**Background**

A company that equips hospitals with complete catheter laboratories needs the moving machinery: a floor-mounted robotic C-arm, a patient table, and a ceiling suspension for monitors. It supplies the X-ray units, generator and control cabinet itself. The maker is a mid-sized machine builder. It can afford one steel mould, and sends two fitters to each hospital.

**Goals**

- Volume: 150 systems a year.
- View angles: 105° to each side of the patient, 40° headward and footward. Sideways scans run at 50°/s.
- Approach from the head end and from 40° to either side, with the image centre shifting less than 5 mm.
- Image the patient from the crown to 1.4 m below it.
- Adjust the source-to-image distance by 250 mm, around 1,050 mm.
- Carry a 227 kg patient, plus 100 kg during resuscitation.
- Table surface from 870 to 1,030 mm high. The table locks a quarter turn to either side for transfer.
- Four monitors, movable by hand to either side of the table, with 250 mm of height adjustment.
- Cost aim: €70,000 without X-ray units and monitors.

**Constraints**

- Supplied units: tube 38 kg, collimator 9.5 kg, detector with grid 9.9 kg, 19 inch monitors with VESA 100 mounts.
- Two 75 kV cables, 16.5 mm thick, with fixed plugs 36 mm across and 130 mm long.
- Ceiling steelwork at 2,880 mm. Total mass below 1,700 kg.
- Supply: 200 V three-phase, 3 kW.
- Standard 25 x 10 mm accessory rails on the table.
- IEC 60601-1 and IEC 60601-2-43. No single drive fault may drop the detector on the patient. Floor-level motion must stop before it injures a foot. Staff must be able to free the patient when the mains fail.
- Blood and cleaning fluid run off the table. The floor is washed daily, so nothing may lie across it.

The designer's answer:

**What sets the sizes**

The heaviest load is 327 kg on the table, or 3,210 N, with the top run out toward the C. The hardest motion is bringing the C to an oblique position without moving the image centre. The stand's vertical axes carry no gravity torque on a level floor. Roll and slide do.

**Getting the C round the patient**

1. **Two floor links and a turning column.** The column's pivot lies 1,470 mm from the isocentre, and the floor pivot 820 mm. The pivots are 650 mm apart at the head end and 1,119 mm apart at a 49° approach, so one rigid link cannot serve both. Floor rails could, but would lie across the washed floor. Links of 780 and 380 mm reach 1,160 mm. At 49° they still leave 677 mm of lengthwise travel.

2. **One slewing ring for four axes.** The three vertical pivots and the roll share a crossed-roller ring with 120 teeth and an 18-tooth pinion. One size means 600 rings a year, which helps the price. The 170 mm bore passes the 44 mm harness. The gears have 0.12 mm of backlash, which at the column would move the isocentre 0.12/180 x 1,470 = 1 mm. An eccentric bush round each gearhead closes the mesh.

3. **Drives for the base.** Each 400 W gearmotor gives 1.27 x 80 x 6.67 x 0.85 = 575 N m. A1, the floor pivot, is held to 9°/s, which moves the elbow at 120 mm/s. A safety edge runs round the lower link's tail and along its sides to the nose, which is round about the pivot and sweeps nothing. An edge that ended 250 mm from the pivot would leave a stretch of side bare that moves outward at up to 35 mm/s. Covering it takes 24 mm of the C's room there. Fully stretched, with an estimated 2,100 kg m², stopping within the edge's 18 mm takes about 1.1 kN m, or 1.5 if the brake needs 0.04 s to close. The brake gives 1.7.

4. **Links of ductile iron, column of welded plate.** The links need towers, ribs and ring seats in one piece, which suits sand casting. An open trough would be simpler but twists easily, so a 10 mm steel lid and the motor bridge close the lower link to a box. The column is five flat plates and needs no pattern. Its ring and gearhead seats are milled after welding, square to each other.

**The C and its holder**

5. **A hollow aluminium C.** The tube's foot lies 868 mm below the isocentre, and its cradle brings the C's inner radius to 945 mm. The outer radius is 1,070 mm, so the isocentre stands 1,100 mm high. The belt clamps pass about 13 mm above the floor. The section has about 8,200 mm² over 3.46 m: 77 kg in aluminium, 223 kg in steel. It is extruded, roll-bent and aged. The side grooves are milled afterwards, because bending distorts them.

6. **Steel raceways.** Bare 6063 would dent under steel rollers, so induction-hardened C45 channels line the grooves. Their tracks are 76 mm apart and the rollers 62 mm across, so a roller touches one track only. Each cheek has three rollers on the outer track and two on the inner. Eccentric studs set the play.

7. **Slide and roll torque.** C and raceways weigh about 108 kg, with their centre 0.58 m from the isocentre: 108 x 9.81 x 0.58 = 614 N m. With tube and detector I estimate 0.8 kN m, against 1,100 N m rated. Two belts drive the slide, and either holds the C. For roll, with the C slid to its end and the holder added, I estimate 0.85 kN m against 1,080. The roll drive reaches 67°/s.

8. **Detector lift.** A 12 x 5 ball screw moves about 30 kg on two rails: 294 N against 680 N rated. A belt from the motor keeps the unit short, but it can break. A second brake therefore sits on the screw itself, holding 0.6 N m against the load's 0.23. Neither brake would help if the nut lost its balls, so a catch nut in the block's lower end then takes the load. Its 12 mm leave 288 mm of travel. The detector's face cover rides on four sprung switches with 15 mm of stroke.

**Cables with plugs that cannot come off**

9. The clamps are hinged, and the hose and its elbows are split. Holes in the C are 64 mm wide, because a 36 mm plug must pass beside a 16.5 mm cable. The harness is clamped only at the floor and in the column, so the links' turns spread along it. The amplifiers sit in the column, where a 50 m³/h fan carries off their 150 W at a 9 K rise.

**A table that reaches out**

10. **Mast and screw.** With the patient's head at the end of the run-out top, the load's centre lies about 1.8 m from the swivel, and the screw 0.19 m behind it. The load alone then puts 3,210 x 1.99 = 6.4 kN m on the mast. Its runner blocks are 147 mm apart, so each of four carries 22 kN against a static rating of 82. All 350 kg of moving table, if it lay at the run-out top's middle, would add 15. A scissor lift would take this moment in pins, whose play grows along the overhang. The screw locks itself. Lifting 327 kg and, at most, 350 kg of moving table takes 6.6 kN of the 7.9 available.

11. **Floating top.** The top moves 1,350 mm along and 150 mm to each side by hand, on rails with brakes that hold without power. A battery releases them, and the swivel's bolt, when the mains fail. Carbon-fibre skins on foam keep the top transparent to X-rays. A lid and a tub keep fluid off the cross slide, and a lipped collar seals the collimator's base.

**Monitors**

12. A bridge and a trolley roll in extruded aluminium rails. A boom and a bought lifting column carry the monitor frame. Sprung friction pads hold what is moved by hand.

**Making 150 a year**

- Large covers: 3 mm ABS, vacuum-formed and routed. Steel moulds for all would break the price.
- Motor cap: about 230 mm deep but 120 mm wide, a draw that would thin a formed sheet. It gets the one steel mould.
- Holder and monitor boom: sand-cast A356, milled.
- Table frame: laser-cut plate and box section, welded, then milled at the rail and swivel seats. This needs a fixture and a long arbor.
- Pedestal covers: bent sheet steel, powder-coated.
- Holder and cheeks: dowel holes reamed together; the three stay a marked set.
- Bought: rings, gearmotors, rails, rollers, belts, brakes, sensors, tabletop. The eccentric bushes and collimator collars are made to our drawing.

**Assembly and service**

1. Anchor the floor plate; fit ring, lower link and drives; set the meshes; lay the harness; close the lid.
2. Add upper link, column and amplifiers.
3. Fit holder and far cheek, bring in the C from the side, then close with the near cheek.
4. Add tube, collimator, lift and detector.
5. Build the table upward from its floor plate. The lift motor goes in under the raised head.
6. Hang the rails, roll in bridge and trolley, add boom and monitors.
7. Lay the other cables, zero the axes, test brakes and stops.

Most of the stand's covers are split, so two fitters can remove them in place. The C and its raceways weigh about 108 kg, so the fitters also need a hoist.

**Check against the brief**

- View angles: the axes reach them, with ±120° roll, and 50° and 45° slide. Missed with the patient at the isocentre: they all clear the table only at about 1,070 mm, above the 1,030 asked for, where the isocentre lies inside the 55 mm mattress. Which parts meet at each height has to be worked out, and their shape or place changed. Lower down, the control keeps C and table apart by the scales of both. Scan speed: met, 67°/s.
- Approach: met, 49° to either side. Image-centre shift: missed on the way to one side, where the links must pass full stretch to clear the C, which I expect to take the centre several centimetres off before it returns. Otherwise to be tested. Will the buyer allow the miss if the centre is back within 5 mm on arrival?
- Coverage: met from the oblique approaches only; 1,165 mm with the table alone, about 1,640 mm with the stand. From the head end it is missed, because the top meets the inside of the C, at 945 mm, before it has run out. The buyer must say whether the oblique approaches will do for the legs.
- Source-to-image distance: met, 912 to 1,200 mm.
- Table load: the lift's drive and the mast's guides are within their ratings, but I expect the beams and their rails alone to let the head end sag about 30 mm at full load and reach. How much is allowed must be asked of the buyer. The top's runner blocks are only 245 mm apart, so the load alone presses 3,210 x 2.05 / 0.245 / 2 = 13 kN on each front one, and pulls 12 kN at each rear one. Their rating, and the hold of the rails' M6 screws in the aluminium beams, have to be worked out with the top's weight added. If the sag is too large, the beams must be made stiffer. If strength fails, the blocks must stand further apart, which takes longer beams and rails, because the present ones only just cover the blocks at both ends of the travel. To be tested.
- Table height: met, 790 to 1,150 mm. Quarter turns: met, locked at 90° to either side.
- Monitors: met; 2,300 mm across, 330 mm of height.
- Ceiling, VESA mounts and accessory rails: met, at 2,880 mm, 100 x 100 mm and 25 x 10 mm. Cable plugs: the holes are wide enough, but tilting a 130 mm plug into the C's 101 mm deep hollow is to be tested.
- Mass: met; estimated at 1,300 kg, and nearer 1,500 kg summed by piece.
- Supply: 200 V met for the large motors; monitors take 100 V and the controls 24 V from the cabinet. The 200 V motors add up to 4.05 kW. Monitors, 24 V and amplifiers take about 0.74 of the 3 kW, and at an assumed efficiency of 80% the rest gives 2.26 x 0.8 = 1.8 kW, so the control holds the motors' sum to that. To be tested.
- Detector drop: missed at slide and roll, whose gearheads and brakes are single; covered for the lift's motor, belt, brake and ball nut. Slide and roll each need a second brake, on the C and on the roll's ring, which closes at every stop, and when read head and encoder disagree. These must hold at least 0.8 and 0.85 kN m; their size and place have to be worked out.
- Foot protection: missed at the C, whose lower end passes 13 to 30 mm above the floor with nothing to sense a foot. Scanners must watch the floor ahead of it and stop it in time; their range has to be worked out for full speed. At the lower link, whose edge covers all of the sides that sweep, it is to be tested; the margin is small when stretched.
- Mains failure: brakes and bolt can be released; to be tested.
- Fluids and both standards: to be tested. Floor: met, nothing lies across it.
- Volume: not shown; the maker's hours for 150 systems a year have to be worked out.
- Cost: not costed; every piece has to be priced against the €70,000 before release. The shared ring, formed covers and welded column serve it.

Trade-offs I accept:

- The table locks at six angles only.
- The monitors have no tilt.
- The harness has no slack loop in the base.
- With the isocentre 100 mm or more headward, the C can meet the lower link's nose at 10 to 30° of roll. The control blocks this, which has to be tested. No part of the patient is lost by it, because the table alone brings the crown to the isocentre.

Hazards I do not accept:

- The monitors have no position sensing, so staff keep them clear of the C. Their axes need sensors, so that the control stops the C short of them. The read heads' places, and their leads' way through both drag chains, have to be worked out.
- The four large pivots have no hard stops. Each needs them, strong enough to hold its drive's peak of 1.7 kN m, or 3.2 at the roll, and what the moving mass adds. Their place and buffers have to be worked out. Those of the base would still let the harness twist by 140 + 240 + 90 = 470°, and its 1.8 m bear 1.8 x 180 = 324°, so the control also holds the C's heading within 180° of the head end's, which leaves every direction open.

Open points:

- The model below doesn't yet have the second brakes of slide and roll, the floor scanners, the monitors' sensors or the pivots' hard stops. All of them protect people, so its release waits for every one.
- The buyer's answer on the image centre must come before the links' patterns are made.

design.py (build123d, millimetres) builds the pieces and their assembly, and ends with product, the parts list, where each made piece names the folder of its shop programs. Its other words: bodies: what moves as one, the first standing still; joins: how the copies of a body hold; joints: a tree, each at 0 in the pose drawn; stops: copies that meet at the end of a range; couples: gears, screws, belts and cables; cables: drawn only; order: each copy with the way it comes from, and how far; show: about six seconds of the product at work; stands: false if it is held, hung or bolted down; mounted: what a wall, door or bench holds; carries: the load of its use; yearly: how many are made in a year; spec: the ratings, loads, sizes and flows of such a product; drives: what moves each axis; tools: tool points with their payload; tolerances: datums, sizes and fits that matter, by piece. Part 1 of 8:

FILE: design.py
"""Floor-mounted angiography system: a C-arm stand, a pedestal table and a ceiling suspension with four monitors."""

import contextlib
import functools
import math
from bisect import bisect
from collections import defaultdict, namedtuple
from itertools import accumulate

from build123d import *


# ---- Stand: axes and links. The origin lies on the floor under the isocentre.
ISOCENTRE = 1100
A1_X, A3_X = -820, -1470
LOWER_LENGTH, UPPER_LENGTH, OBLIQUE = 780, 380, 49  # together the links give 677 of lengthwise travel in the oblique positions
BASE_RANGES = (-140, 140), (-25, 240), (-170, 90)
FOCUS = -775  # from the isocentre
SENSOR = 405  # the detector's input plane, from the isocentre
SID_RANGE = (912, 1200)

# ---- Covers: vacuum-formed ABS, painted
WALL, DRAFT, SEAM = 3, 3, 0.5
SKIRT = 14  # a formed body runs this far past its rim, and is trimmed
NECK_R, NECK_H = 197, 6  # the upstand of a link's cover round the next hub
LOWER_PLAN = (318, 247)  # radius at A1, at A2
LOWER_RIM, LOWER_TOP, LOWER_TAIL, HUB_PASS = 8, 300, 900, (191, 24)  # the roof is open to the tail, so that the cover slides off past the hub
LOWER_CROWN = [(-340, 42, 8), (-250, 112, 70), (-130, 178, 115), (0, 222, 125), (150, 254, 95), (330, 280, 42), (520, LOWER_TOP, 0), (1040, LOWER_TOP, 0)]  # x, height, fall to the side
BUMPER_FROM, BUMPER_TOP, BUMPER_T, BUMPER_LEAD = 20, 52, 24, (270, 30)  # it starts where the nose's arc about A1 ends; its lead: along the cover's side, height
UPPER_PLAN, UPPER_RIM, UPPER_TOP = (230, 237), 312, 472
UPPER_CROWN = [(-260, 372, 30), (-120, 408, 45), (20, 450, 30), (130, UPPER_TOP, 0), (640, UPPER_TOP, 0)]
LINK_EDGE = 14
# Column: at each y, the corners (x from A3, z, radius) of its outline
COLUMN_W, COLUMN_RIM, COLUMN_FRONT, COLUMN_SPLIT, FRONT_HOLE = 240, 481, 141, 70, 204
COLUMN_ROWS = [
    (0, [(205, 437, 30), (228, 590, 120), (COLUMN_FRONT, 730, 120), (COLUMN_FRONT, 1330, 45), (-352, 1344, 250), (-382, 590, 190), (-225, 425, 30)]),
    (120, [(170, 447, 30), (196, 590, 120), (COLUMN_FRONT, 730, 120), (COLUMN_FRONT, 1302, 45), (-334, 1316, 235), (-358, 592, 190), (-190, 435, 30)]),
    (190, [(105, 458, 30), (146, 595, 110), (132, 735, 110), (132, 1248, 45), (-302, 1260, 200), (-322, 605, 170), (-130, 450, 30)]),
    (228, [(55, 494, 30), (98, 615, 90), (102, 750, 90), (104, 1179, 45), (-262, 1189, 150), (-276, 635, 130), (-85, 490, 30)]),
    (COLUMN_W, [(20, 570, 25), (52, 650, 60), (56, 770, 60), (58, 1120, 35), (-205, 1120, 90), (-215, 680, 80), (-65, 570, 25)]),
]
# Holder, and all that the C carries: x and z from the isocentre; angles from the roll axis, upward
HOLDER_R, HOLDER_W, HOLDER_ANGLES, HOLDER_TOP, HOLDER_REAR = 953, 167, (13.5, -36.3), 224, -1300
HOLDER_BACK = [(-1078, -575), (-1240, -285), (-1330, -150), (-1330, HOLDER_TOP)]
HOLDER_CREASE, HOLDER_SLOPE = 1090, 5
HUB_R, HUB_X, HUB_SLOT = 230, (-1325, -1232), 157
C_IN, C_OUT, C_W, C_ANGLES, COVER_R = 945, 1070, 110, (84, -113), 943
LIFT_OUTLINE = [(-70, 517, 18), (-70, 990, 30), (-520, 990, 30), (-665, 805, 30), (-405, 588, 70), (-188, 572, 4), (-188, 517, 18)]
LIFT_JOINT, JOINT_LINE = ((-196, 568), (-62, 632)), (2, 1)  # across the lift cover's toe: from and to; width and depth
TUBE_W, TUBE_TOP = 188, -620
TUBE_ROWS = [
    (-SKIRT, [(360, -868, 20), (310, TUBE_TOP + 1, 50), (-227, TUBE_TOP + 1, 130), (-455, -824, 20), (-256, -932, 750), (184, -948, 700)]),
    (116, [(348, -866, 20), (298, TUBE_TOP - 5, 50), (-212, TUBE_TOP - 5, 130), (-432, -826, 20), (-244, -925, 700), (178, -940, 700)]),
    (155, [(314, -846, 25), (270, -632, 60), (-170, -632, 130), (-345, -806, 25), (-170, -895, 450), (145, -906, 400)]),
    (180, [(270, -827, 25), (238, -680, 55), (-125, -680, 100), (-235, -795, 22), (-110, -852, 280), (120, -858, 260)]),
    (TUBE_W, [(215, -800, 18), (195, -740, 25), (-85, -740, 50), (-140, -785, 14), (-70, -812, 120), (100, -815, 120)]),
]
TUBE_NOSE = ((858, 926), 65, 100)  # the square step above the C's end cap: its radii, length and half width
CONE_RIM, CONE_TOP = -616, -457
CONE_ROWS = [(CONE_RIM - SKIRT, 168, 167), (-580, 157, 154), (-520, 131, 112), (-472, 100, 50), (-460, 90, 34), (CONE_TOP, 82, 24)]  # z, half width, corner radius
ARM_RIM, ARM_TOP = 503, 662
ARM_ROWS = [(ARM_RIM - SKIRT, 158, 98, 93), (560, 154, 94, 90), (605, 150, 91, 86), (634, 100, 88, 76), (655, 20, 81, 59), (ARM_TOP, -55, 66, 35)]  # z, nose, half width, radius
LAMP_AT, KEY_Z, KEY_SPREAD, KEY_TAPE = (-20, 1105), 462, 95, 0.2
DETECTOR_SIZE, DETECTOR_DRAFT, DETECTOR_Z = (401, 412), 4, (371, 440, 490)  # bottom, seam, top
FACE_STEP, FACE_LAP, FACE_STROKE, FACE_SWITCH = 6, 3, 15, (14, 400, 8)  # the face cover stands so far inside the top cover, and slides up into it; its posts: across, lower end, rod
POD_ANGLE, POD_R, POD_DEPTH, POD_H, POD_Y = 18, 939, 58, 92, (-108, 330)
LOWER_POSTS, LOWER_TAIL_POSTS, UPPER_POSTS, POST_R = (105, -105), (35, -35), (50, -50, 150, -150), 206  # cover screws round a neck: angles
LOWER_PROPS, UPPER_PROP = [((-100, 0), 65), ((0, -108), 91), ((0, 108), 91)], ((-80, 0), 63)  # buffers on posts under each nose: place, post
COVER_PAD, PAD_DRAFT = [(523, 215, 20), (300, 215, 60), (105, 150, 20)], 2  # half the plan of the foam under the lower cover's roof
COLUMN_POSTS, FRONT_POSTS = [(-120, 700), (-120, 1060), (20, 700), (20, 1060)], [(-105, 850), (-40, 830)]
HOLDER_POSTS, HOLDER_POST_R, HUB_POSTS = (1, -16.5, -25), 1062, [(-172, -45), (-172, 45), (172, -45), (172, 45)]
LIFT_POSTS, LIFT_NOTCH = [(-300, 820), (-205, 650), (-195, 860)], (-133, 690, 98)  # the notch for the arm: x, z, half width
TUBE_POSTS, TUBE_NOTCH, TUBE_OPENING, CONE_POSTS, CONE_WINDOW = [(-20, -778), (170, -778)], 80, (-375, 300), 63, 106
COLLAR, COLLAR_LIP = ((101, 108), 24), (0.3, 6)  # on the tube's cover, under the collimator's: radii and height of its upstand; its lip's squeeze and height
ARM_POSTS, DETECTOR_SCREWS, DETECTOR_POSTS, POD_POSTS = [(-94, -45), (-94, 45)], 130, (100, 176), [(-22, 0), (303, 0)]

# ---- Screws: clearance holes, pitches, heads (across, key). All are set in thread locker; those of slewing rings and rails are of class 12.9.
CLEAR = {3: 3.4, 4: 4.5, 5: 5.5, 6: 6.6, 8: 9, 10: 11, 12: 13.5}
PITCH = {3: 0.5, 4: 0.7, 5: 0.8, 6: 1, 8: 1.25, 10: 1.5, 12: 1.75, 16: 2, 20: 2.5, 22: 1}
CAP_HEAD = {3: (5.5, 2.5), 4: (7, 3), 5: (8.5, 4), 6: (10, 5), 8: (13, 6), 10: (16, 8), 12: (18, 10)}
BUTTON_HEAD = {3: (5.7, 2), 4: (7.6, 2.5), 5: (9.5, 3), 6: (10.5, 4), 8: (14, 5)}
COUNTERBORE = {4: 8, 5: 10, 6: 11, 8: 15, 10: 18, 12: 20}
NUT = {3: ("ISO4032", 5.5, 2.4), 6: ("ISO4032", 10, 5.2), 16: ("ISO4035", 24, 8), 20: ("ISO4035", 30, 10)}
SPACER = {3: (5, 3), 5: (8, 5), 6: (10, 6), 8: (13, 5)}  # by its stud: across flats, thread in its top
FINE, SENSOR_GAP, SWITCH_PAST, BUSH_D = 1, 1, 2, 30  # sensors are M12 x 1; limit switches trip just past the end of travel
EDGE_BREAK = 0.3  # on cut edges that a hand meets
CLAMP_HOLE = 6.6  # holes by which a large piece is screwed to the machine's table

# ---- Slewing rings, pinions and gearheads
Ring = namedtuple("Ring", "bore race outer height step inner_bolts outer_bolts bolt count module teeth face backlash", defaults=[0])
PIVOT = Ring(85, 135, 175, 50, 5, 108, 156, 12, 8, 3, 120, 35, 0.06)  # A1 to A4; the backlash comes off the teeth of both gears
TURN = Ring(30, 54, 76, 25, 3, 42, 66, 5, 6, 2, 80, 15, 0.05)  # detector and collimator
SWIVEL = Ring(80, 113, 147, 36, 3, 96, 130, 10, 8, 0, 0, 0)  # table
HANGER = Ring(30, 54, 80, 25, 3, 42, 67, 6, 6, 0, 0, 0)  # monitor arm and frame
PINION_TEETH = 18
Head = namedtuple("Head", "flange thick bolts bolt pilot journal shoulder shaft key screw washer keys", defaults=[1])  # keys to DIN 6885
BIG = Head(100, 12, 40, 8, 70, 30, 26, 22, (6, 13.8), 8, (28, 2.5))
SPLINED = BIG._replace(journal=40, shaft=26, key=(6, 16), washer=(40, 3), keys=6)  # A1 to A4: straight splines 6 x 26 x 32 to ISO 14
SMALL = Head(50, 6, 20, 4, 42, 12, 18, 8, (2, 5), 4, (12, 1))
ECCENTRIC, ECCENTRIC_D, ECCENTRIC_L, ECCENTRIC_LIP = 0.5, 80, 18, (86, 2)  # the bush round a gearhead's pilot, which is turned to close the mesh
LEVER, LEVER_GRIP, LEVER_RECESS = (65, 14), (10, 20), (55, 68)  # its lever: reach, width; the grip at its tip; the recess in which it swings 23 degrees each way: middle, across
SEAT, SEAT_PLAY, LEAD_IN, PLATE = 2, 0.05, 0.5, 25  # a ring's recess, its play on the radius, its chamfer, and the plate that carries ring and gearhead
PIVOT_CENTRES = PIVOT.module * (PIVOT.teeth + PINION_TEETH) / 2
TURN_CENTRES = TURN.module * (TURN.teeth + PINION_TEETH) / 2
SENSOR_R, TURN_SENSOR_R = 171, 72  # read heads look at the scale on the outer ring, between its screws and its teeth

# ---- Floor plate and links
FLOOR_R, FLOOR_ANCHOR_R, FLOOR_CLAMP_R, DUCT, CONNECTOR_BOLTS = 285, 258, 225, 100, 68
A1_Z = PLATE - SEAT + PIVOT.height  # the inner ring's face
A2_Z, A3_Z = 225, 535
CAST_DRAFT, CAST_FILLET, STOCK, GATE_FLAT = 1.5, 4, 3, 2.5
LOWER_DECK, LOWER_R, LOWER_PAD, LOWER_LUG, LOWER_WALL_TOP = (A1_Z - SEAT, 88), 172, A1_Z - SEAT + PLATE, 97, 205
LOWER_WALL_NOSE = [(-50, 165), (70, LOWER_WALL_TOP)]
LOWER_WALL = [(-40, 146), (665, 146, 30), (735, 80), (755, 98), (675, 171, 55), (-40, 171)]
LOWER_CLAMPS = [(-120, -90), (-120, 90), (420, 110), (470, 0), (330, -110), (780, 0)]
CROSS_WALLS, CROSS_WALL_Y, CROSS_WALL_SCREWS, BUMPER_WAY = [(111, 133), (648, 668)], (34, 156), (55, 105), (290, 140, 12)  # the bumper's lead passes a side wall: x, z, hole
LINK_LID, LINK_LID_SCREWS = ((105, 523), 175, 10), (9, 48)  # from and to, half width, thickness; its screws along each wall: count, pitch
PINION_ANGLE, TOWER_R, TOWER_WALL, TOWER_RIB, CABLE_NOTCH = 25, (70, 136), 94, 19, 60
BRIDGE_X, BRIDGE_W, BRIDGE_T, BRIDGE_SCREWS, BRIDGE_POST, A2_SENSOR = (524, 643), 168, 20, ((540, 625), 158.5), (572, 40), 165
UPPER_DECK, UPPER_R, UPPER_HOLE, UPPER_SPOT, UPPER_LUG, UPPER_TOWER = (315, 332), 188, 120, 330, 339, 162
UPPER_WALL = [(-60, 166), (225, 166, 15), (260, 120), (UPPER_LENGTH, 166), (UPPER_LENGTH, UPPER_R - 1), (-60, UPPER_R - 1)]
UPPER_WALL_TOP, UPPER_CLAMPS, UPPER_CABLE = [(-70, 380), (130, 450)], [(-100, 0), (0, 100), (0, -100), (UPPER_LENGTH, -70), (UPPER_LENGTH, 70), (460, 0)], 64

# ---- Column
FOOT_OUTLINE = [(-272, -105, 20), (-235, -165, 20), (95, -165, 40), (172, -70, 40), (172, 70, 40), (95, 165, 40), (-235, 165, 20), (-272, 105, 20)]
FOOT_CLAMPS, FOOT_HOLE = [(-200, -110), (-200, 110), (125, -85), (125, 85)], 100
FOOT_TOP, FACE_X, FACE_W, FACE_TOP, FACE_HOLE = A3_Z - SEAT + PLATE, 58, 170, 1285, 150
FACE_CLAMPS = [(-110, 610), (110, 610), (-125, 1210), (125, 1210)]
SIDE_Y, SIDE_T, SIDE_TOP, SIDE_BACK = 147, 10, 1250, -150
SIDE_OUTLINE = [(FACE_X, FOOT_TOP), (FACE_X, SIDE_TOP), (SIDE_BACK, SIDE_TOP), (SIDE_BACK, 950, 20), (-225, 860, 20), (-225, FOOT_TOP)]
PANEL_Z, PANEL_T, PANEL_SCREWS, PANEL_HOLE = (965, 1240), 5, (990, 1215), -100
AMPLIFIERS, AMPLIFIER, AMPLIFIER_Z = [50 * k - 125 for k in range(6)], (130, 40, 160), 1062
VENTS, VENT_WINDOW, VENT_FLANGE, VENT_SCREWS = [(-135, 790), (-135, 985)], 92, (120, 4), 53  # in the far cover: the inlet, and the fan beside the amplifiers
SAFETY_BOARD, SAFETY_HOLES, SAFETY_Z = (120, 66), (55, 28), 1199
NODE_BOARD, NODE_HOLES, BOARD_T, BOARD_POST = (70, 44), (31, 18), 1.6, 10
SAFETY_PLUGS = {"supply": (35, 27), "amplifiers": (-38, 27), "lift bus": (-38, -27), "collimator bus": (-20, -27), "near lamp": (0, -27), "bumper": (19, -27), "far lamp": (38, -27), "fan": (0, 27), "guard": (-15, 27)}
NODE_PLUGS = {"bus": (-17, 17), "onward": (0, 17), "drive": (17, 17), "input 1": (8, -18), "input 2": (20, -18)}
EARTH_STUD, EARTH_LUG = (-30, -60), (12, 1.5, 13)
# The harness: the anode's and the cathode's high-voltage cable side by side, and ten others round them
HIGH_VOLTAGE_D, HIGH_VOLTAGE, HARNESS_D = 16.5, [(-8.5, 0), (8.5, 0)], 44
LANES = [(0, 9.5), (8, 15.5), (-8, 15.5), (8, -15.5), (15, 10), (-8, -15.5), (15, -10), (0, -9.5), (-15, -10), (-15, 10)]
PIVOT_BEND, BEND, POD_BEND = 76, 60, 50  # its radius where it moves, where it lies still, and under the pod's cover
HARNESS_LIFT, LOWER_TIE_X, UPPER_TIE_X, RISER_AT, RISER_TIE_Z = 50, 600, 120, (22, 87), 802
A4_X = A3_X + FACE_X + PLATE - SEAT

# ---- Holder and slide drive
FLANGE_X, FLANGE_R, FLANGE_HOLE = (A4_X + PIVOT.height - SEAT, -1315), 200, 70
BOX_FRONT, BOX_OUT, BOX_IN, HOLDER_CLAMPS = -1225, (114, 116), (86, 100), (187, (66, 76))
CHEEK_Y, CHEEK_T, CHEEK_R, CHEEK_SCREWS = 114, 15, 968, ((-1283, -1243), (-85, 0, 85))
DOWEL = (12, 30)  # two in each cheek fix the C's centre on the roll axis; their holes are reamed through cheek and holder together
CHEEK_OUTLINE = [(-700, -490), (-893, -625, 20), (-1055, -535, 100), (-1210, -265), (-1270, -140, 30), (-1301, -125, 10), (-1301, 140, 20), (-1260, 195, 20), (-700, 195)]
GROOVE_R, GROOVE_Y, RACE_T, RACE_H = (973, 1057), 78, 4, 30
C_HOLLOW, BELT_GROOVE, GROOVE_PLAY, TIE_D, SLEEVE = ((956, 1057), 68), (27, 3), 0.03, 20, (25, 2)
RACE_SCREWS, RACE_SCREW_R, RACE_WEB = [80 - 9 * k for k in range(22)], 1036, (1027, 5)  # outside this radius the web keeps the channel's thickness
LOAD_ROLLER, LOAD_ROLLERS = (62, 27, 1, 20), [(7.5, 1), (3.5, -1), (-12, 1), (-26.5, -1), (-30.5, 1)]  # angle; on the outer or the inner track
GUIDE_D, GUIDE_ANGLES, GUIDE_BLOCK, GUIDE_R, GUIDE_SCREWS = 30, (-3, -21), (28, 28, 44), 997, 15
WIPER, WIPER_ANGLES, WIPER_SCREWS, SCALE, SCALE_ANGLES = (74, 12, 29.5), (10, -33.3), 20, (10, 1.3), (-55, 45)
PULLEY_R, PULLEY_ANGLE, MOTOR_LEAN, PULLEY_TEETH, PULLEY_OD, PULLEY_W = 1170, 6, 14, 24, 74.6, 56  # T10, which may be bent back round an idler of 60, and then needs 20 teeth
BELT_T, BELT_W, BELT_Y, FLANGE_T, IDLER_D, IDLER_W, IDLER_SPREAD, LOWER_TIE = 4, 25, 13.5, 1.5, 60, 56, 3, (1120, -26)  # two belts side by side; either holds the C alone
SLIDE_HEAD, SLIDE_BOLTS, TAKE_UP, CAP_SIZE, CAP_DRAFT, CAP_SCREWS = (90, 84), 33, 4, (60, 335), 1, (15, 200)
MOTOR_NOTCH, TONGUE, HOLDER_CLEAR, SLIDE_SENSOR = (-1193, -1087), (28, 210), 1078, (1000, -7.5)
HOSE_AT, HOSE_D, HOSE_BORE, HOSE_GRIP, HOSE_LOOP = (-1170, -20), 64, 56, 25, (-1025, -630)
ELBOW_NECK, ELBOW_Y, ELBOW_MOUTH, ELBOW_SCREWS, ELBOW_GRIP, SENSOR_LEAD = 84, 225, 85, 35, 20, (-1150, 42)
ELBOW_TIES = (10, 4)  # the screws across an elbow's seam: grip, thread
C_CAP_T, C_CAP_SCREWS, BELT_CLAMP, BELT_CLAMP_ANGLES = 20, [(960, -74), (960, 74), (1062, -72), (1062, 72)], (70, 84, 6, (34, 22)), (81.5, -110.5)
C_CABLE_HOLES, C_CABLE_D = [(POD_ANGLE, 32), (72, 0), (-69, 0)], 64  # a high-voltage plug, 36 across and 130 long, tilts in through these beside the other cable
POD_SCREWS, POD_PLATE, POD_SOCKET, SADDLE, POD_RUN, POD_HOLES = ((-8, 92), 61), (-32, 6), 255, (12, 75), 34, (C_CABLE_D, HOSE_BORE)

# ---- Detector lift and turn
Guide = namedtuple("Guide", "rail_w rail_h block_w block_l height bolt along across pitch")  # ISO 12090 profile rails
G20, G25, G30 = Guide(20, 18, 44, 90, 30, 5, 50, 32, 60), Guide(23, 22, 48, 84, 36, 6, 35, 35, 60), Guide(28, 26, 60, 97, 45, 8, 40, 40, 40)
LIFT_Y, LIFT_T, LIFT_BAND, LIFT_ANGLES, LIFT_LEG, LIFT_SCREWS = 80, 20, 925, (56.5, 83.3), (68.5, 80.3), (58, 62, 66, 82)
LIFT_FOOT = [(-128, 620), (-128, 535), (-176, 535), (-176, 590), (-232, 590)]
BACK_X, BACK_T, BACK_Z, BACK_SCREWS = -152, 15, (528, 922), (560, 690, 820)
LIFT_RAIL_Y, LIFT_BLOCK_Z, LIFT_RANGE = 55, 855, [sid + FOCUS - SENSOR for sid in SID_RANGE]
CARRIAGE_X, CARRIAGE_W, CARRIAGE_Z = (BACK_X + G20.height, BACK_X + G20.height + 15), 78, (530, 900)
SCREW_X, SCREW_LEAD, NUT_Z, SUPPORT_Z, SUPPORT_SCREWS, LIFT_PULLEY_Z = -137, 5, (803, 843), (868, 892), 21, (892, 914)  # the nut's lowest 12 are its catch nut
LIFT_MOTOR_X, BRACKET, BRACKET_TOP, BRACKET_SCREWS, MOTOR_BOLTS = -209.5, (80, 50, 5, 55), 889, (45, 860), 24.7
LIFT_PULLEY_OD, LIFT_BELT_Z, SHAFT_FLAT, LIFT_BOARD_Z = 24.4, (901, 910), 0.5, 675  # HTD 5M, 16 teeth
SCREW_BRAKE_D, SCREW_BRAKE_Z, SCREW_BRAKE_EARS, BELT_NOTCH, LIFT_SENSOR = 48, (913, 927), 29, 20, (25, 585)
CARRIAGE_NOTCH = (35, SCREW_BRAKE_Z[0] - LIFT_RANGE[1] - SWITCH_PAST - 2)  # half width and floor; it clears the screw's brake, and its floor is the edge that the second switch sees
LIFT_SWITCHES = [(25, CARRIAGE_Z[0] + LIFT_RANGE[1] + SWITCH_PAST), (25, CARRIAGE_NOTCH[1] + LIFT_RANGE[0] - SWITCH_PAST)]  # the carriage covers both, but at the ends
ARM_Z, ARM_W, ARM_NOSE, ARM_UPRIGHT, ARM_RIB, ARM_SCREWS = (530, 545, 595), 72, 130, 22, (10, -10), (42, (556, 582))
FLAT_CABLE_Y, FLAT_CABLE_Z, FLAT_CABLE_HOLE = -25, (600, 775, 615), 16  # at the back plate, the loop's top, at the carriage
NECK_D, CARRIER, CARRIER_Z, PANEL_SIZE, PANEL_BOLTS, GRID_SCREWS = 200, (368, 378), (479, 487), 330, 156, (152, 100)

# ---- Tube and collimator
CRADLE_Y, CRADLE_T, CRADLE_TOP, CRADLE_X, CRADLE_SCREWS = 87, 20, -868, 290, (60, 150)
TUBE_R, TUBE_X, TUBE_FOOT, TUBE_BOSS = 85, (-230, 250), 12, 90
DECK_Z, DECK_SCREWS, DECK_BOARD_Y = (-680, -665), (105, 58), -108
COLLIMATOR, COLLIMATOR_TOP, WINDOW, DOSE_METER, DOSE_SCREWS, C_EARTH = 140, -475, (150, 2), (66, 54, 8), 60, (-100, 0)
APERTURE = (50, 9)  # half width and half angle of the beam that fills the panel at the shortest distance

# ---- Table: x from its swivel axis
TABLE_X, TABLE_TOP, TABLE_HEIGHTS, TABLE_SWIVEL, TABLE_ACROSS, TABLE_ALONG = 1400, 887, (790, 1150), (-90, 180), 150, (-900, 450)
TABLE_PLATE, TABLE_ANCHORS, ANCHOR_SINK = ((-270, 220), 200), ((-245, 195), 175), (26, 12)
TABLE_CLAMPS, DECK_CLAMPS, CROSS_CLAMPS = [(-230, -110), (-230, 110), (200, -40), (200, 40)], ((-260, 260), 157), ((-90, 640), 150)
SKIM = 1.5  # milled off rolled and welded faces, where the swivel, the rails and the risers lie
SWIVEL_SEATS = (PLATE - SKIM, PLATE - SKIM + SWIVEL.height)  # in the floor plate and under the deck
LOCK_AT, LOCK_NOSE, LOCK_BOLT, LOCK_STROKE, LOCK_SCREWS, LOCK_ANGLES = (176, 50), 36, 16, 10, 34, (*TABLE_SWIVEL, -22, 0, 22, 90)
INDEX_BUSH, LOCK_TAPER, SLIP_RING, SLIP_ARM = (22, 20), 6, (76, 30, 48, 44), 62  # across, long; half angle; across and high, of its housing and its rotor
BRAKE_D, CROSS_BRAKE_X = 100, 480
TABLE_DECK_X, TABLE_DECK_Z = (-285, 280), (SWIVEL_SEATS[1] - SKIM, SWIVEL_SEATS[1] - SKIM + PLATE)
SHEET_T, SHEET_R, TABLE_T = 1.5, 3, 20
INNER_COVER, OUTER_COVER, COVER_SCREWS = ((-293, 287), 170, (38, 530)), ((-306, 306), 185, (235, 629)), (-200, 0, 200)
SOCKETS_AT, WEDGE_SOCKETS, SOCKET_PITCH, LOOP_BOTTOM = (-75, 100), (90, -75), 36, 150
MAST_X, MAST_W, MAST_WALL, MAST_TOP, MAST_RAIL_Y = (-280, -160), 180, 10, 698, 55  # its top stays 10 under the tub's lid at the lowest height
MAST_TUBE_X = [x + SKIM for x in MAST_X]  # before its front is milled
MAST_CLAMPS = (180, 340, 420, 660)
MAST_RAIL_Z, MAST_BLOCKS, TABLE_LIFT = (88, MAST_TOP), (237, 384), [z - TABLE_TOP for z in TABLE_HEIGHTS]
SLIDER_X, SLIDER_W, SLIDER_BOTTOM, GUSSET_T = MAST_X[1] + G30.height, 125, 197, 12
GUSSET_WINDOW, CROSS_WINDOWS, MAST_CABLE = ((-30, 180), (390, 590)), [((-400, -310), 215), ((240, 425), 190), ((665, 860), 215)], (135, 24)
HEAD_X, HEAD_Z, WEDGE, WEDGE_SCREWS = (-306, 630), (630, 650), ((308, 552), (630, 622)), (360, 580)
HEAD_SPINE, SPINE_Z = ((-55, 590), 76), (HEAD_Z[1], HEAD_Z[1] + TABLE_T + SKIM)
RIB_Y, RIB_TOP, RIB_NOSE, RIB_TIE_X = SLIDER_W + 3, 200, (60, 120), (MAST_TUBE_X[0] + 2 * MAST_WALL, MAST_TUBE_X[1] - 2 * MAST_WALL)
JACK_MOTOR, BATTERY, BATTERY_AT = (140, (58, 268), (40, 82)), (96, 84, 62), (220, -109)  # frame 71: across, from and to, its axis
SWIVEL_SENSOR, MAST_SENSOR_Z, CROSS_SENSOR_X, LONG_SENSOR = (140, -35), 500, 125, (104, 192)
JACK_X, JACK_D, JACK_LEAD, JACK_BOLTS, SHELF_X, SHELF_Z, NUT_BOLTS = 190, 30, 6, 42, (135, 245), (330, 350), 27  # Tr30 x 6
TABLE_BOARD_AT, HEAD_CABLES, HEAD_EARTH, JACK_STOP = (110, -140), [(200, -153), (375, -110)], (150, -153), 637
TABLE_SWITCHES = [SLIDER_BOTTOM + end + math.copysign(SWITCH_PAST, end) for end in TABLE_LIFT]  # they see the lower edge of the slider
CROSS_RAILS, CROSS_BLOCKS, CROSS_RAIL_L, CROSS_STOP_X = (55, 560), 44, 500, -20
STOP_BLOCK, STOP_SCREWS, TABLE_BUFFER, BUFFER_STROKE = (60, 25, 30), 19, (30, 30), 12
CROSS_REACH, WINDOW_GAP, CROSS_HEAD = TABLE_ACROSS + BUFFER_STROKE, 5, (-100, 271)  # the cross plate is wider beside the mast: up to this x, half width
CROSS_X, CROSS_W, CROSS_Z = (-440, 900), 257, (SPINE_Z[0] + TABLE_T + G25.height, SPINE_Z[0] + 2 * TABLE_T + G25.height)
CROSS_SEATS, SEAT_ROOM, SEAT_CORNER = (CROSS_Z[0] + SKIM, CROSS_Z[1] - SKIM), 2, 11  # the cross plate's milled seats, their room round what lies in them, and their corners
TUB_X, TUB_W, TUB_Z, TUB_WINDOW, TUB_POSTS, STOP_AT = (-500, 965), 286, (678, 805), ((-296, 620), 265), ((-420, 880), (60, 215)), (630, 732)
TUB_LID_T, TUB_LID_LAP, TUB_LID_POSTS = 2, 3, ((330, 560), 18)
BEAM_X, BEAM_Z, BEAM_Y, LEDGE_Y, BEAM_WALLS = (-520, 1215), 832, (226, 335), 186, (10, 16)
LONG_RAIL_Y, LONG_BLOCKS, LONG_BRAKE, RISER_X, RISER_W, RISER_GRIP, RISER_SCREWS = 232, (0, 245), 122, (-45, 590), 50, 50, (0, 245, 495, 525)
BOARD_SCREWS, BOARD_SCREW_Y, SIDE_RAIL_SCREWS = (100, 400, 780), 198, (150, 480, 810)  # to each side of the beam's middle
BOARD_GRIP, BOARD_FLOAT = 15, 3  # the tabletop under its screws' heads; what its slots give to each side, along the beams
BEAM_END_SCREWS, END_PLATE_T, BUFFER, BLOCK_BUFFER = [(250, 15), (300, 9)], 4, (20, 20), (40, 20, 30)
BUFFER_POST, BUFFER_POST_SCREWS, BUFFER_Z = (100, 45, (753, 829)), (38, (762, 784)), 819  # inside each riser, between its runner blocks
LONG_STOP, LONG_STOP_SCREWS = (80, (164.5, 206.5), 22), (10, 30)  # under each beam's ledge
RAIL_SPACER, RAIL_SPACER_SCREWS = (60, (36, 8), 13), 18  # length, foot, and the neck that the rail's clamps pass
WEDGE_EARTH, WEDGE_GROMMET, CROSS_EARTH, BEAM_EARTH, BONDING_PIN = (400, -158), (-158, 90), (460, 60), (-300, 300), 110
BEAM_HOLLOWS = [[(191, 10, 2), (243, 10, 2), (243, 20, 2), (191, 20, 2)], [(257, 5, 2), (292, 5, 2), (292, 16, 4), (308, 16, 4), (308, 5, 2), (327, 5, 2), (327, 18, 2), (319, 18, 2), (319, 36, 2), (327, 36, 2), (327, 50, 2), (231, 50, 2), (231, 26, 2), (257, 26, 2)]]
TOP_LENGTH, TOP_W, TOP_T, MATTRESS_T, FOOT_CAP = 2880, 450, 25, 55, 35
TOP_HEAD, KEEL_X, TOP_SHOULDER, TOP_HIP = 122, (-1300, 500), (-1380, -1290), (-570, -515)  # half width at the head; where the plan widens
SIDE_RAIL, SIDE_RAIL_Y, SIDE_RAIL_Z, SIDE_RAIL_L = (10, 25), 355, 859, 1695  # the 25 x 10 accessory rail
STRIP_X, STRIP_T, STRIP_SCREWS = (-1275, -555), 6, (-320, 0, 320)
MODULES, MODULE, TOUCH_X, TOUCH, TOUCH_TILT, CLIP_X = (-318, -177, 300, 420), (58, -135, -52, 18), 72, (335, 170, 20), 20, 540
TOUCH_AT, MOUNT_T, HOOK, FRONT_KEY_Z, LEAD_WAY, LEAD_HOLE = (-100, 6), 6, (-26, 10, -24), -24, (-48, -22), 26
MODULE_NODE = (46, (-95, -82), -13)
JOYSTICK_HALF, GRIP_KEYS, JOYSTICK_KEYS = 80, (-20, 20), (-28, 28)
CLAMP_L, CLAMP_SCREWS, BRACKET_T, PANEL_ARM_SCREWS = 90, (30, -11), 20, (-18, 30)
CONTROL_D, CONTROL_Y, KNOB_PITCH, STICK_PITCH, LID_T, LID_SCREWS = 22, -76, 36, 90, 5, (16, -104)  # 22 mm holes to IEC 60947-5-1

# ---- Ceiling suspension
CEILING, TRACK_X, TRACK_Y, TRACK = 2880, (-150, 2440), 975, (55, 95)  # the rails are cut to suit the room; longer ones give up to 3500 of travel
TRACK_CAVITY, TRACK_END_SCREWS, TRACK_CAP_T, TRACK_ROLLER = ((3, 29), (10, 58)), [(42, 19.5), (27, 89)], 6, (47, 18, 12, 16)  # the rollers float 4 to each side
TRACK_MOUTH, TRACK_HOLLOWS, TRACK_GROOVES, TRACK_BOLTS = (18, 49), [((34, 50), (27, 58)), ((5, 50), (63, 83))], (20, 38, 56, 74), 8
SIDE_ROLLER, SIDE_GROOVE = (16, 10), (42, 16.4, 12)  # two rollers in the groove under one track steer each carriage: its middle, width and depth
SIDE_BAR, SIDE_BAR_SCREWS, SIDE_BAR_AT = (30, 8), (70, 95), (330, 130)  # their bars; where they sit on truck and trolley
CHAIN_D, CHAIN_BEND, CHAIN_REACH = 28, 50, 40  # the drag chains, which lie on their sides beside the far rail and in the bridge
CHAIN_TRAY, TRAY_SCREW_V, TRAY_SCREW_HOLE = (140, 22, 8, 2), 14, 4.8  # width, height, lip, wall; its M4 screws lie far apart, in holes to ISO 273 coarse
RAIL_TRAY, BRIDGE_TRAY = ((-130, 1850), 6), ((-1130, 1400), 58)  # from and to, floor above the track's underside
FRICTION_PAD, BAR_PAD_Y, SWIVEL_PADS = (9, 6, 26), -25, (87, 22)  # two on each hand-moved axis: pad, its height, thread; on a roller bar; radius and spread on a swivel
RAIL_EARTH_X, TRUCK_EARTH, TROLLEY_EARTH, BOOM_EARTH = 2000, (-270, 925), (-120, -45), (345, -25)
DISTRIBUTOR, DISTRIBUTOR_AT, MONITOR_PLUGS = (100, 50, 40), (95, 1414), (40, -100)
GANTRY_X, GANTRY_GAP, GANTRY_Y, GANTRY_Z = 1600, 765, (-1160, 1560), 2675
TRUCK, TRUCK_GAP, TRUCK_WHEELS, TRUCK_SCREWS = (80, 8, 450), 5, 350, (905, 940)
TROLLEY_Y, TROLLEY_ENDS, TROLLEY_Z, TROLLEY_T, TROLLEY_R, TROLLEY_WHEELS = 250, (-590, 200), (2649, 2730), 5, 8, 155
TROLLEY_BEAM, TROLLEY_WINDOW = (75, 15), (255, (-480, -170))
TRAY_W, TRAY_Z, TRAY_HOLE, TRAY_POSTS = 450, (2636, 2671), 260, (300, (-520, -130, 130))
TRAY_NOTCH = (15, (20, 135))  # in the cover's side toward the table's foot: how far in, from and to
BOOM, BOOM_ANGLE, BOOM_Z, BOOM_W, BOOM_HUB, BOOM_FLOOR, BOOM_CHANNEL, BOOM_CAP, BOOM_CAP_POSTS = 430, 52, (2490, 2614), 56, (54, 84), 12, 18, 45, 40
BOOM_CLAMPS, BOOM_GATE_FLAT = [(0, 0), (BOOM, -85), (BOOM, 85)], 0.5
BOOM_SWING, FRAME_SWING, FRAME_STOP_R, MONITOR_DROPS = 340, 320, 125, (1560, 1890)
TELESCOPE, TELESCOPE_Z, TELESCOPE_BOLTS, LID_BOSSES = (226, 198), (1700, 1549, 2240), (55, 70), 96
MONITOR, MONITOR_Z, MONITOR_GAP, MONITOR_BACK, VESA = (422, 70, 348), 1590, 4, -214, 100  # VESA 100, M4
HANDLE_ARM, HANDLE_CAP, FRAME_FOOT_T, HANDLE_LEAD_Z = (25, 20), 20, 12, 1555
OUTLET_X, OUTLET = 1950, (90, 40, 40)
FRAME_ARM, FRAME_EARTH, SWITCH_SCREW, COIL = (30, 3, 420), (55, -150), 10, (42, 4)
FRAME_T, FRAME_POST, FRAME_POST_Z, SWIVEL_PLATE = 6, 50, (1230, 1965), (140, 8)
HANDLE_D, HANDLE_X, HANDLE_Y, HANDLE_Z, HANDLE_BEND, HANDLE_SCREWS = 25, 485, -310, (1180, 1935), 75, 18


# ======== Shapes that many pieces share

def polar(radius, angle):
    return radius * math.cos(math.radians(angle)), radius * math.sin(math.radians(angle))


def on_c(radius, angle):
    """x and z from the isocentre, at an angle above the roll axis."""
    x, z = polar(radius, angle)
    return -x, z


def circle_of(radius, count, first=0.0):
    return [polar(radius, first + 360 * k / count) for k in range(count)]


def grid(us, vs):
    return [(u, v) for u in us for v in vs]


def about(centre, points):
    return [(centre[0] + u, centre[1] + v) for u, v in points]


def both(v):
    return -v, v


def mid(span):
    return sum(span) / 2


def moved(places, z):
    """Each place, moved along its own z."""
    return [p * Pos(0, 0, z) for p in places]


def within(frame, places):
    return [frame * p for p in places]


def level(z):
    return Plane.XY.offset(z)


def facing(way, at):
    """The plane at that coordinate which looks along "+x", "-y" and so on."""
    axis, sign = "xyz".index(way[1]), 1 if way[0] == "+" else -1
    unit = lambda k: Vector(*(k == i for i in range(3)))
    return Plane(unit(axis) * at, unit(0 if axis else 1), unit(axis) * sign)


def spots(way, at, points):
    """Places on the face at that coordinate, their z along its outward normal; points give the other two coordinates in the order x, y, z."""
    axis, plane = "xyz".index(way[1]), facing(way, 0)
    return [Plane((*p[:axis], at, *p[axis:]), plane.x_dir, plane.z_dir).location for p in points]


def side(y):
    """The sketch plane with x to the right and z up, at that y; it extrudes toward -y."""
    return Plane.XZ.offset(-y)


def outline(corners):
    """A face bounded by lines and arcs, through corners (u, v) or (u, v, radius)."""
    ends = []
    for a, b, c in zip(corners[-1:] + corners[:-1], corners, corners[1:] + corners[:1]):
        here = Vector(*b[:2])
        back, on = (Vector(*a[:2]) - here).normalized(), (Vector(*c[:2]) - here).normalized()
        half = math.radians(back.get_angle(on)) / 2
        r = b[2] if len(b) > 2 and half < 1.565 else 0
        ends.append((here + back * (r / math.tan(half)), r and here + (back + on).normalized() * (r / math.sin(half) - r), here + on * (r / math.tan(half))))
    edges = []
    for (a, middle, b), (c, _, _) in zip(ends, ends[1:] + ends[:1]):
        if (a - b).length > 1e-6:
            edges.append(Edge.make_three_point_arc(a, middle, b))
        if (b - c).length > 1e-6:
            edges.append(Edge.make_line(b, c))
    face = Face(Wire(edges))
    return face if face.normal_at().Z > 0 else -face


def egg(length, r0, r1):
    """Two circles, at the origin and at x = length, and their tangents."""
    lean = math.degrees(math.acos((r0 - r1) / length))
    (ax, ay), (bx, by) = polar(r0, lean), polar(r1, lean)
    return Face(Wire([Edge.make_three_point_arc((ax, ay), (-r0, 0), (ax, -ay)), Edge.make_line((ax, -ay), (length + bx, -by)),
                      Edge.make_three_point_arc((length + bx, -by), (length + r1, 0), (length + bx, by)), Edge.make_line((length + bx, by), (ax, ay))]))


def block(x, y, z, mode=Mode.ADD):
    """A box between two values on each axis."""
    with Locations((sum(x) / 2, sum(y) / 2, sum(z) / 2)):
        Box(*(abs(b - a) for a, b in (x, y, z)), mode=mode)


def post(places, d, z0, z1, mode=Mode.ADD):
    """A cylinder at each place, from z0 to z1 along its z."""
    with Locations(*[(p if isinstance(p, Location) else Pos(*p)) * Pos(0, 0, (z0 + z1) / 2) for p in places]):
        Cylinder(d / 2, abs(z1 - z0), mode=mode)


def eased(rows, count):
    """Rows of numbers at even steps, on curves that pass through the given ones and never overshoot them."""
    steps = [math.hypot(b[0] - a[0], max(abs(v - u) for u, v in zip(a[1:], b[1:]))) for a, b in zip(rows, rows[1:])]
    rates = [[(v - u) / h for u, v in zip(a, b)] for a, b, h in zip(rows, rows[1:], steps)]
    slopes = [rates[0], *([2 * p * q / (p + q) if p * q > 0 else 0 for p, q in zip(a, b)] for a, b in zip(rates, rates[1:])), rates[-1]]
    run, out = [0, *accumulate(steps)], []
    for i in range(count):
        s = run[-1] * i / (count - 1)
        k = min(bisect(run, s), len(steps)) - 1
        t, h = (s - run[k]) / steps[k], steps[k]
        out.append([(1 + 2 * t) * (1 - t) ** 2 * a + t * (1 - t) ** 2 * h * p + t * t * (3 - 2 * t) * b + t * t * (t - 1) * h * q for a, b, p, q in zip(rows[k], rows[k + 1], slopes[k], slopes[k + 1])])
    return out


def sculpted(rows, wall=0, at=Plane.XY, count=25, around=64, open_start=False):
    """A smooth body through rows (height, corners), flat at both ends. With wall: the room inside it, that far from its skin everywhere."""
    rings = []
    for row in eased([(h, *(v for u, w, r in corners for v in (u, w, r / 4))) for h, corners in rows], count):
        wire = outline([(row[k], row[k + 1], 4 * row[k + 2]) for k in range(1, len(row), 3)]).outer_wire()
        edges = wire.order_edges()
        run = [0, *accumulate(e.length for e in edges)]
        points = [edges[k := bisect(run, s := run[-1] * j / around) - 1].position_at((s - run[k]) / edges[k].length) + Vector(0, 0, row[0]) for j in range(around)]
        rings.append(points)
    sections = []
    for i, ring in enumerate(rings):
        points, turn = [], math.copysign(1, sum(a.cross(b).Z for a, b in zip(ring, ring[1:] + ring[:1])))
        for j, p in enumerate(ring):
            normal = (ring[(j + 1) % around] - ring[j - 1]).cross(rings[min(i + 1, count - 1)][j] - rings[max(i - 1, 0)][j]).normalized() * turn
            if i == 0 and open_start:
                normal = Vector(normal.X, normal.Y, 0) / (1 - normal.Z**2)
            elif i in (0, count - 1):
                cap = Vector(0, 0, 1 if i else -1)
                normal = (normal + cap) / (1 + normal.dot(cap))
            points.append(at.from_local_coords(p - normal * wall))
        sections.append(Wire([Edge.make_spline(points, periodic=True, parameters=list(range(around + 1)))]))
    return Solid.make_loft(sections)


def mirrored(rows):
    return [(-h, corners) for h, corners in rows[:0:-1]] + rows


def tray(plan, depth, edge, wall=0, at=Plane.XY, draft=DRAFT):
    """A drafted body on a plan, from under its rim to depth, with a round edge. With wall: the room inside it."""
    with BuildPart() as body:
        with BuildSketch(at.offset(-SKIRT)):
            add(plan)
            offset(amount=SKIRT * math.tan(math.radians(draft)) - wall)
        extrude(amount=depth + SKIRT - wall, taper=draft)
        fillet(body.faces().sort_by(Axis(at.origin, at.z_dir))[-1].edges(), edge - wall)
    return body.part


def crowned(plan, rim, crown, wall=0):
    """A link's cover: drafted walls on an egg-shaped plan, a crowned top through rows (x, height, fall to the side), and a neck round the next hub."""
    length, r0, r1 = plan
    rows, reach, sections = eased(crown, 32), r0 + 15, []
    height = lambda row, y: row[1] - row[2] * abs(y / reach) ** 2.5
    for i, row in enumerate(rows):
        a, b = rows[max(i - 1, 0)], rows[min(i + 1, len(rows) - 1)]
        top = []
        for y in (reach * k / 5 for k in range(-5, 6)):
            along, across = (height(b, y) - height(a, y)) / (b[0] - a[0]), (height(row, y + 1) - height(row, y - 1)) / 2
            top.append(Vector(row[0], y, height(row, y) - wall * math.hypot(1, along, across)))
        feet = [top[-1], Vector(row[0], reach, rim - 60), Vector(row[0], -reach, rim - 60), top[0]]
        sections.append(Wire([Edge.make_spline(top, parameters=list(range(11))), *(Edge.make_line(p, q) for p, q in zip(feet, feet[1:]))]))
    with BuildPart() as body:
        extrude(level(rim - SKIRT) * egg(length, r0 - wall, r1 - wall), crown[-1][1] - rim + 40, taper=DRAFT)
        add(Solid.make_loft(sections), mode=Mode.INTERSECT)
        fillet(max(body.faces().filter_by(GeomType.BSPLINE), key=lambda f: f.area).edges(), LINK_EDGE - wall)
        top, r, foot = crown[-1][1], NECK_R - wall, 3 - wall * math.tan(math.radians(22.5))
        neck = [(0, top - 10), (r + foot + 10, top - 10), (r, top + foot), (r - 0.7, top + NECK_H + 10 - wall), (0, top + NECK_H + 10 - wall)]
        revolve(Pos(length, 0) * (Plane.XZ * outline(neck)), Axis((length, 0), (0, 0, 1)))
    return body.part


def gear(module, teeth, backlash):
    """An involute spur gear's outline, with a tooth on the x axis."""
    pitch, pressure = module * teeth / 2, math.radians(20)
    base, tip, root = pitch * math.cos(pressure), pitch + module, pitch - 1.28 * module
    involute = lambda a: math.tan(a) - a
    half = lambda r: math.degrees((math.pi * module / 2 - backlash) / (2 * pitch) + involute(pressure) - involute(math.acos(min(base / r, 1))))
    low = max(base, root + 0.4 * module)
    radii, edges = [low + (tip - low) * (k / 4) ** 1.3 for k in range(5)], []
    for k in range(teeth):
        a, b = 360 * k / teeth, 360 * (k + 1) / teeth
        edges += [Edge.make_spline([Vector(polar(r, a - half(r))) for r in radii]), Edge.make_three_point_arc(polar(tip, a - half(tip)), polar(tip, a), polar(tip, a + half(tip))),
                  Edge.make_spline([Vector(polar(r, a + half(r))) for r in radii[::-1]])]
        gap = [polar(low, a + half(low)), polar(root, (a + b) / 2), polar(low, b - half(low))]
        edges.append(Edge.make_three_point_arc(*gap))
    return Face(Wire(edges))


def rectangle(x, y, r=0):
    return outline([(x[1], y[0], r), (x[1], y[1], r), (x[0], y[1], r), (x[0], y[0], r)])


def disc(r, at=(0, 0)):
    return Pos(*at) * Face(Wire.make_circle(r))


def around(angle):
    """The frame at that angle on the C: -x points outward, z along the C and upward."""
    return Rot(0, angle, 0)

def drafted(plan, z0, z1, mode=Mode.ADD):
    """A casting's body from z0 to z1, which narrows on its way."""
    extrude(level(z0) * (plan if z1 > z0 else -plan), abs(z1 - z0), taper=CAST_DRAFT, mode=mode)


def sloped(foot, top):
    """Cuts the front of a casting's walls to a slope between two points (x, z)."""
    extrude(side(0) * outline([foot, top, (foot[0], top[1])]), FAR, both=True, mode=Mode.SUBTRACT)


def round_floor(casting, at):
    """Fillets the corners between the floor at that point and the walls that rise from it."""
    floor = min(casting.faces().filter_by(Plane.XY), key=lambda f: f.distance_to(at))
    rising = [edge for face in casting.faces() if face.center().Z > at[2] + 1 for edge in face.edges()]
    fillet([edge for edge in floor.edges() if any(edge.is_same(other) for other in rising)], CAST_FILLET)


def gate_flat(x):
    """The flat that is milled where a casting's gate was."""
    block((x, math.copysign(FAR, x)), both(FAR), both(FAR), Mode.SUBTRACT)


def turned(profile):
    """Revolves the corners (radius, z) about z."""
    revolve(Plane.XZ * outline(profile), Axis.Z)


# ======== Pieces, and the holes that are drilled in them

PIECES, DRILLED = {}, [[]]
Drilled = namedtuple("Drilled", "at along d depth kind through pitch", defaults=[None])
PAINT, GREY, DARK, STEEL, ALUMINIUM = "#f3f4f5 paint", "#b9bcc0 paint", "#2b2c2e paint", "steel", "aluminium"
S235, DC01, AL6061, AL6063, AL5052, A356, IRON = "mild steel S235", "steel DC01", "aluminium 6061-T6", "aluminium 6063-T6", "aluminium 5052-H32", "aluminium A356", "ductile iron"
S355, ABS = "structural steel S355", "ABS V0"
CENTRE, FAR = [(0, 0)], 4000
ALL = both(FAR)


def piece(name, **facts):
    """Lists a piece. Its function builds it once, and keeps its holes as .holes."""
    def listed(build):
        @functools.cache
        def make():
            DRILLED.append([])
            part = build()
            make.holes = DRILLED.pop()
            if "bought" in facts and (threads := [thread(h) for h in make.holes if h.kind in ("tap", "stud")]):
                facts["threads"] = threads
            return part
        PIECES[name] = facts
        return make
    return listed


def made(name, material, finish, **more):
    return piece(name, folder=name.lower().replace(" ", "_"), material=material, finish=finish, **more)


def bought(name, what, finish, grams, **more):
    return piece(name, bought=what, finish=finish, grams=grams, **more)


def thread(hole):
    return {"male": hole.kind == "stud", "d": hole.d, "pitch": hole.pitch or PITCH[hole.d], "from": [round(v, 3) for v in hole.at], "to": [round(v, 3) for v in hole.at + hole.along * hole.depth]}


def note(places, d, depth, kind, through, pitch=None):
    DRILLED[-1] += [Drilled(p.position, -Plane(p).z_dir, d, depth, kind, through, pitch) for p in places]


def drill(places, d, depth, through=True, kind="drill", lead=1, pitch=None):
    """A hole at each place, against its z."""
    note(places, d, depth, kind, through, pitch)
    post(places, d, -depth - through, lead, Mode.SUBTRACT)


def clearance(places, m, depth, lead=1):
    drill(places, CLEAR[m], depth, lead=lead)


def tap(places, m, depth, through=False, lead=1):
    """A tapped hole; a blind one is drilled three pitches deeper."""
    drill(places, m, depth, through, "tap", lead)
    if not through:
        post(places, m - PITCH[m], -depth - 3 * PITCH[m], 0, Mode.SUBTRACT)


def sensor_hole(places, depth):
    drill(places, 12, depth, kind="tap", pitch=FINE)


def counterbore(places, m, depth, length):
    clearance(places, m, length)
    drill(places, COUNTERBORE[m], depth, False, "flat")


def countersink(places, m, length):
    """For a screw to ISO 10642."""
    drill(places, CLEAR[m], length, kind="sink")
    with Locations(*[p * Pos(0, 0, -0.56 * m) for p in places]):
        Cone(0, 1.12 * m, 1.12 * m, mode=Mode.SUBTRACT)


def seat(places, d, depth, through=False):
    """A milled bore that locates a ring or a pilot, with its lead-in."""
    drill(places, d, depth, through, "seat")
    with Locations(*[p * Pos(0, 0, -LEAD_IN / 2) for p in places]):
        Cone(d / 2, d / 2 + LEAD_IN, LEAD_IN, mode=Mode.SUBTRACT)


def mirror_of(make):
    """The other hand of a piece, with its holes."""
    mirror(make(), Plane.XZ)
    flip = lambda v: Vector(v.X, -v.Y, v.Z)
    DRILLED[-1] += [h._replace(at=flip(h.at), along=flip(h.along)) for h in make.holes]


def stud(places, m, length, pitch=None):
    note(places, m, length, "stud", False, pitch)
    post(places, m, -length, 0)


# ======== The stand's skin: each cover's outer body, or with wall the room inside it

@functools.cache
def lower_skin(wall=0):
    return crowned((LOWER_LENGTH, *LOWER_PLAN), LOWER_RIM, LOWER_CROWN, wall)


@functools.cache
def bumper_skin(wall=0):
    return tray(egg(LOWER_LENGTH, *(r + BUMPER_T + 0.1 - SKIRT * math.tan(math.radians(DRAFT)) for r in LOWER_PLAN)), BUMPER_TOP + 2 * BUMPER_T, BUMPER_T + 2, wall, level(LOWER_RIM))


@functools.cache
def upper_skin(wall=0):
    return crowned((UPPER_LENGTH, *UPPER_PLAN), UPPER_RIM, UPPER_CROWN, wall)


@functools.cache
def column_skin(wall=0):
    return sculpted(mirrored(COLUMN_ROWS), wall, Plane.XZ, count=37)


@functools.cache
def holder_skin(wall=0):
    """The near half: a flat band beside the C, which falls away toward the hub behind a crease."""
    top, bottom = HOLDER_ANGLES
    with BuildSketch() as plan:
        with BuildLine():
            ThreePointArc(on_c(HOLDER_R, top), on_c(HOLDER_R, 0), on_c(HOLDER_R, bottom))
            Polyline(on_c(HOLDER_R, bottom), on_c(1112, bottom), *HOLDER_BACK, on_c(HOLDER_R, top))
        make_face()
        fillet(plan.vertices().filter_by(lambda v: -1250 < v.X < -1050), 220)
        fillet(plan.vertices().filter_by(lambda v: v.X > -950 or v.X < -1320), 30)
        if wall:
            offset(amount=-wall)
    fall = math.tan(math.radians(HOLDER_SLOPE))
    with BuildPart() as body:
        extrude(side(SKIRT) * plan.face(), HOLDER_W + 30, (0, -1, 0), taper=DRAFT)
        with BuildSketch():
            add(outline([(900, 20), (900, wall - HOLDER_W), (HOLDER_CREASE, wall - HOLDER_W, 100 - wall), (1400, wall - HOLDER_W + (1400 - HOLDER_CREASE) * fall), (1400, 20)]))
        revolve(axis=Axis.Y, mode=Mode.INTERSECT)
        face = [f for f in body.faces() if f.normal_at().Y < -0.9]
        edges = [e for f in face for e in f.edges()]
        fillet([e for e in edges if sum(e.is_same(other) for other in edges) == 1], 14 - wall)
    return body.part


@functools.cache
def hub_skin(wall=0):
    return tray(Face(Wire.make_circle(HUB_R)), HUB_X[1] - HUB_X[0], 40, wall, Plane.YZ.offset(HUB_X[0]))


@functools.cache
def lift_skin(wall=0):
    return tray(outline(LIFT_OUTLINE), C_W, 11, wall, Plane.XZ)


@functools.cache
def tube_skin(wall=0):
    """The near half, with a step on its nose that lies flush with the C's end cap."""
    (inner, outer), long, half = TUBE_NOSE
    step_plan = rectangle((-outer, -inner), (-C_CAP_T, long - C_CAP_T), 10)
    with BuildPart() as body:
        add(sculpted(TUBE_ROWS, wall, Plane.XZ, count=22, open_start=True))
        add(tray(step_plan, half, 8, wall, Plane(around(C_ANGLES[1]) * Plane.XZ.location)))
        fillet(body.edges(Select.NEW), WALL + wall)
    return body.part


@functools.cache
def cone_skin(wall=0):
    return sculpted([(z, [(w, -w, r), (w, w, r), (-w, w, r), (-w, -w, r)]) for z, w, r in CONE_ROWS], wall, count=18, around=48, open_start=True)


@functools.cache
def arm_skin(wall=0):
    return sculpted([(z, [(-160, -w, 20), (nose, -w, r), (nose, w, r), (-160, w, 20)]) for z, nose, w, r in ARM_ROWS], wall, count=18, around=48, open_start=True)


@functools.cache
def detector_skin(way, wall=0):
    """The upper (1) half, or the lower (-1), which reaches up into it."""
    bottom, seam, top = DETECTOR_Z
    inset, rim = (0, seam) if way > 0 else (FACE_STEP, seam + FACE_LAP)
    plan = rectangle(*(both(size / 2 - inset) for size in DETECTOR_SIZE), 32 - inset)
    return tray(plan, top - rim if way > 0 else rim - bottom, 12, wall, facing("+z" if way > 0 else "-z", rim), draft=DETECTOR_DRAFT)


@functools.cache
def cap_skin(wall=0):
    """In the frame of the slide's motor; its inside meets the tips of the cheeks' tongues."""
    half, top = CAP_SIZE
    wide = CHEEK_Y + CHEEK_T + WALL + TONGUE[1] * math.tan(math.radians(CAP_DRAFT))
    return tray(rectangle(both(half), both(wide), 26), top, 18, wall, draft=CAP_DRAFT)


@functools.cache
def pod_skin(wall=0):
    """In the pod's own frame: x runs across the C, z toward the isocentre."""
    return tray(outline([(POD_Y[0], -POD_H, 18), (POD_Y[1], -POD_H, POD_H - 4), (POD_Y[1], POD_H, POD_H - 4), (POD_Y[0], POD_H, 18)]), POD_DEPTH, 12, wall)


# ======== Standard parts

@functools.cache
def make_screw(standard, m, length):
    with BuildPart() as screw:
        shank = [(0, -length), (m / 2 - 0.12 * m, -length), (m / 2, 0.12 * m - length)]
        if standard == "ISO4762":
            (d, key), top = CAP_HEAD[m], m
            turned([*shank, (m / 2, 0), (d / 2, 0), (d / 2, 0.9 * m), (d / 2 - 0.1 * m, m), (0, m)])
        elif standard == "ISO10642":
            key, top = BUTTON_HEAD[m][1], 0
            turned([*shank, (m / 2, -0.62 * m), (1.12 * m, 0), (0, 0)])
        else:
            (d, key), top = BUTTON_HEAD[round(m)], 0.55 * m
            turned([*shank, (m / 2, 0), (d / 2, 0), (d / 2, 0.08 * m), (0.38 * d, 0.36 * m), (0.22 * d, top), (0, top)])
        with BuildSketch(level(top)):
            RegularPolygon(key / 2, 6, major_radius=False)
        extrude(amount=-0.4 * m, mode=Mode.SUBTRACT)
    return screw.part


@functools.cache
def make_nut(m):
    _, across, high = NUT[m]
    with BuildPart() as nut:
        with BuildSketch():
            RegularPolygon(across / 2, 6, major_radius=False)
            Circle(m / 2, mode=Mode.SUBTRACT)
        extrude(amount=high)
    return nut.part


@functools.cache
def make_set_screw(m, length):
    with BuildPart() as screw:
        turned([(0, -length), (0.38 * m, -length), (m / 2, 0.12 * m - length), (m / 2, 0), (0, 0)])
        with BuildSketch():
            RegularPolygon(m / 4, 6, major_radius=False)
        extrude(amount=-0.4 * length, mode=Mode.SUBTRACT)
    return screw.part


def spacer_threads(m, length):
    """A hexagon spacer's stud and tapped end."""
    return 1.6 * m, min(2.2 * SPACER[m][1], length - 1)


@functools.cache
def make_spacer(m, length):
    (stud_length, depth), (across, top) = spacer_threads(m, length), SPACER[m]
    with BuildPart() as spacer:
        with BuildSketch():
            RegularPolygon(across / 2, 6, major_radius=False)
        extrude(amount=length)
        post(CENTRE, m, -stud_length, 0)
        post(CENTRE, top, length - depth, length, Mode.SUBTRACT)
    return spacer.part


def washer(d, bore, t):
    with BuildPart() as ring:
        with BuildSketch():
            Circle(d / 2)
            Circle(bore / 2, mode=Mode.SUBTRACT)
        extrude(amount=t)
    return ring.part
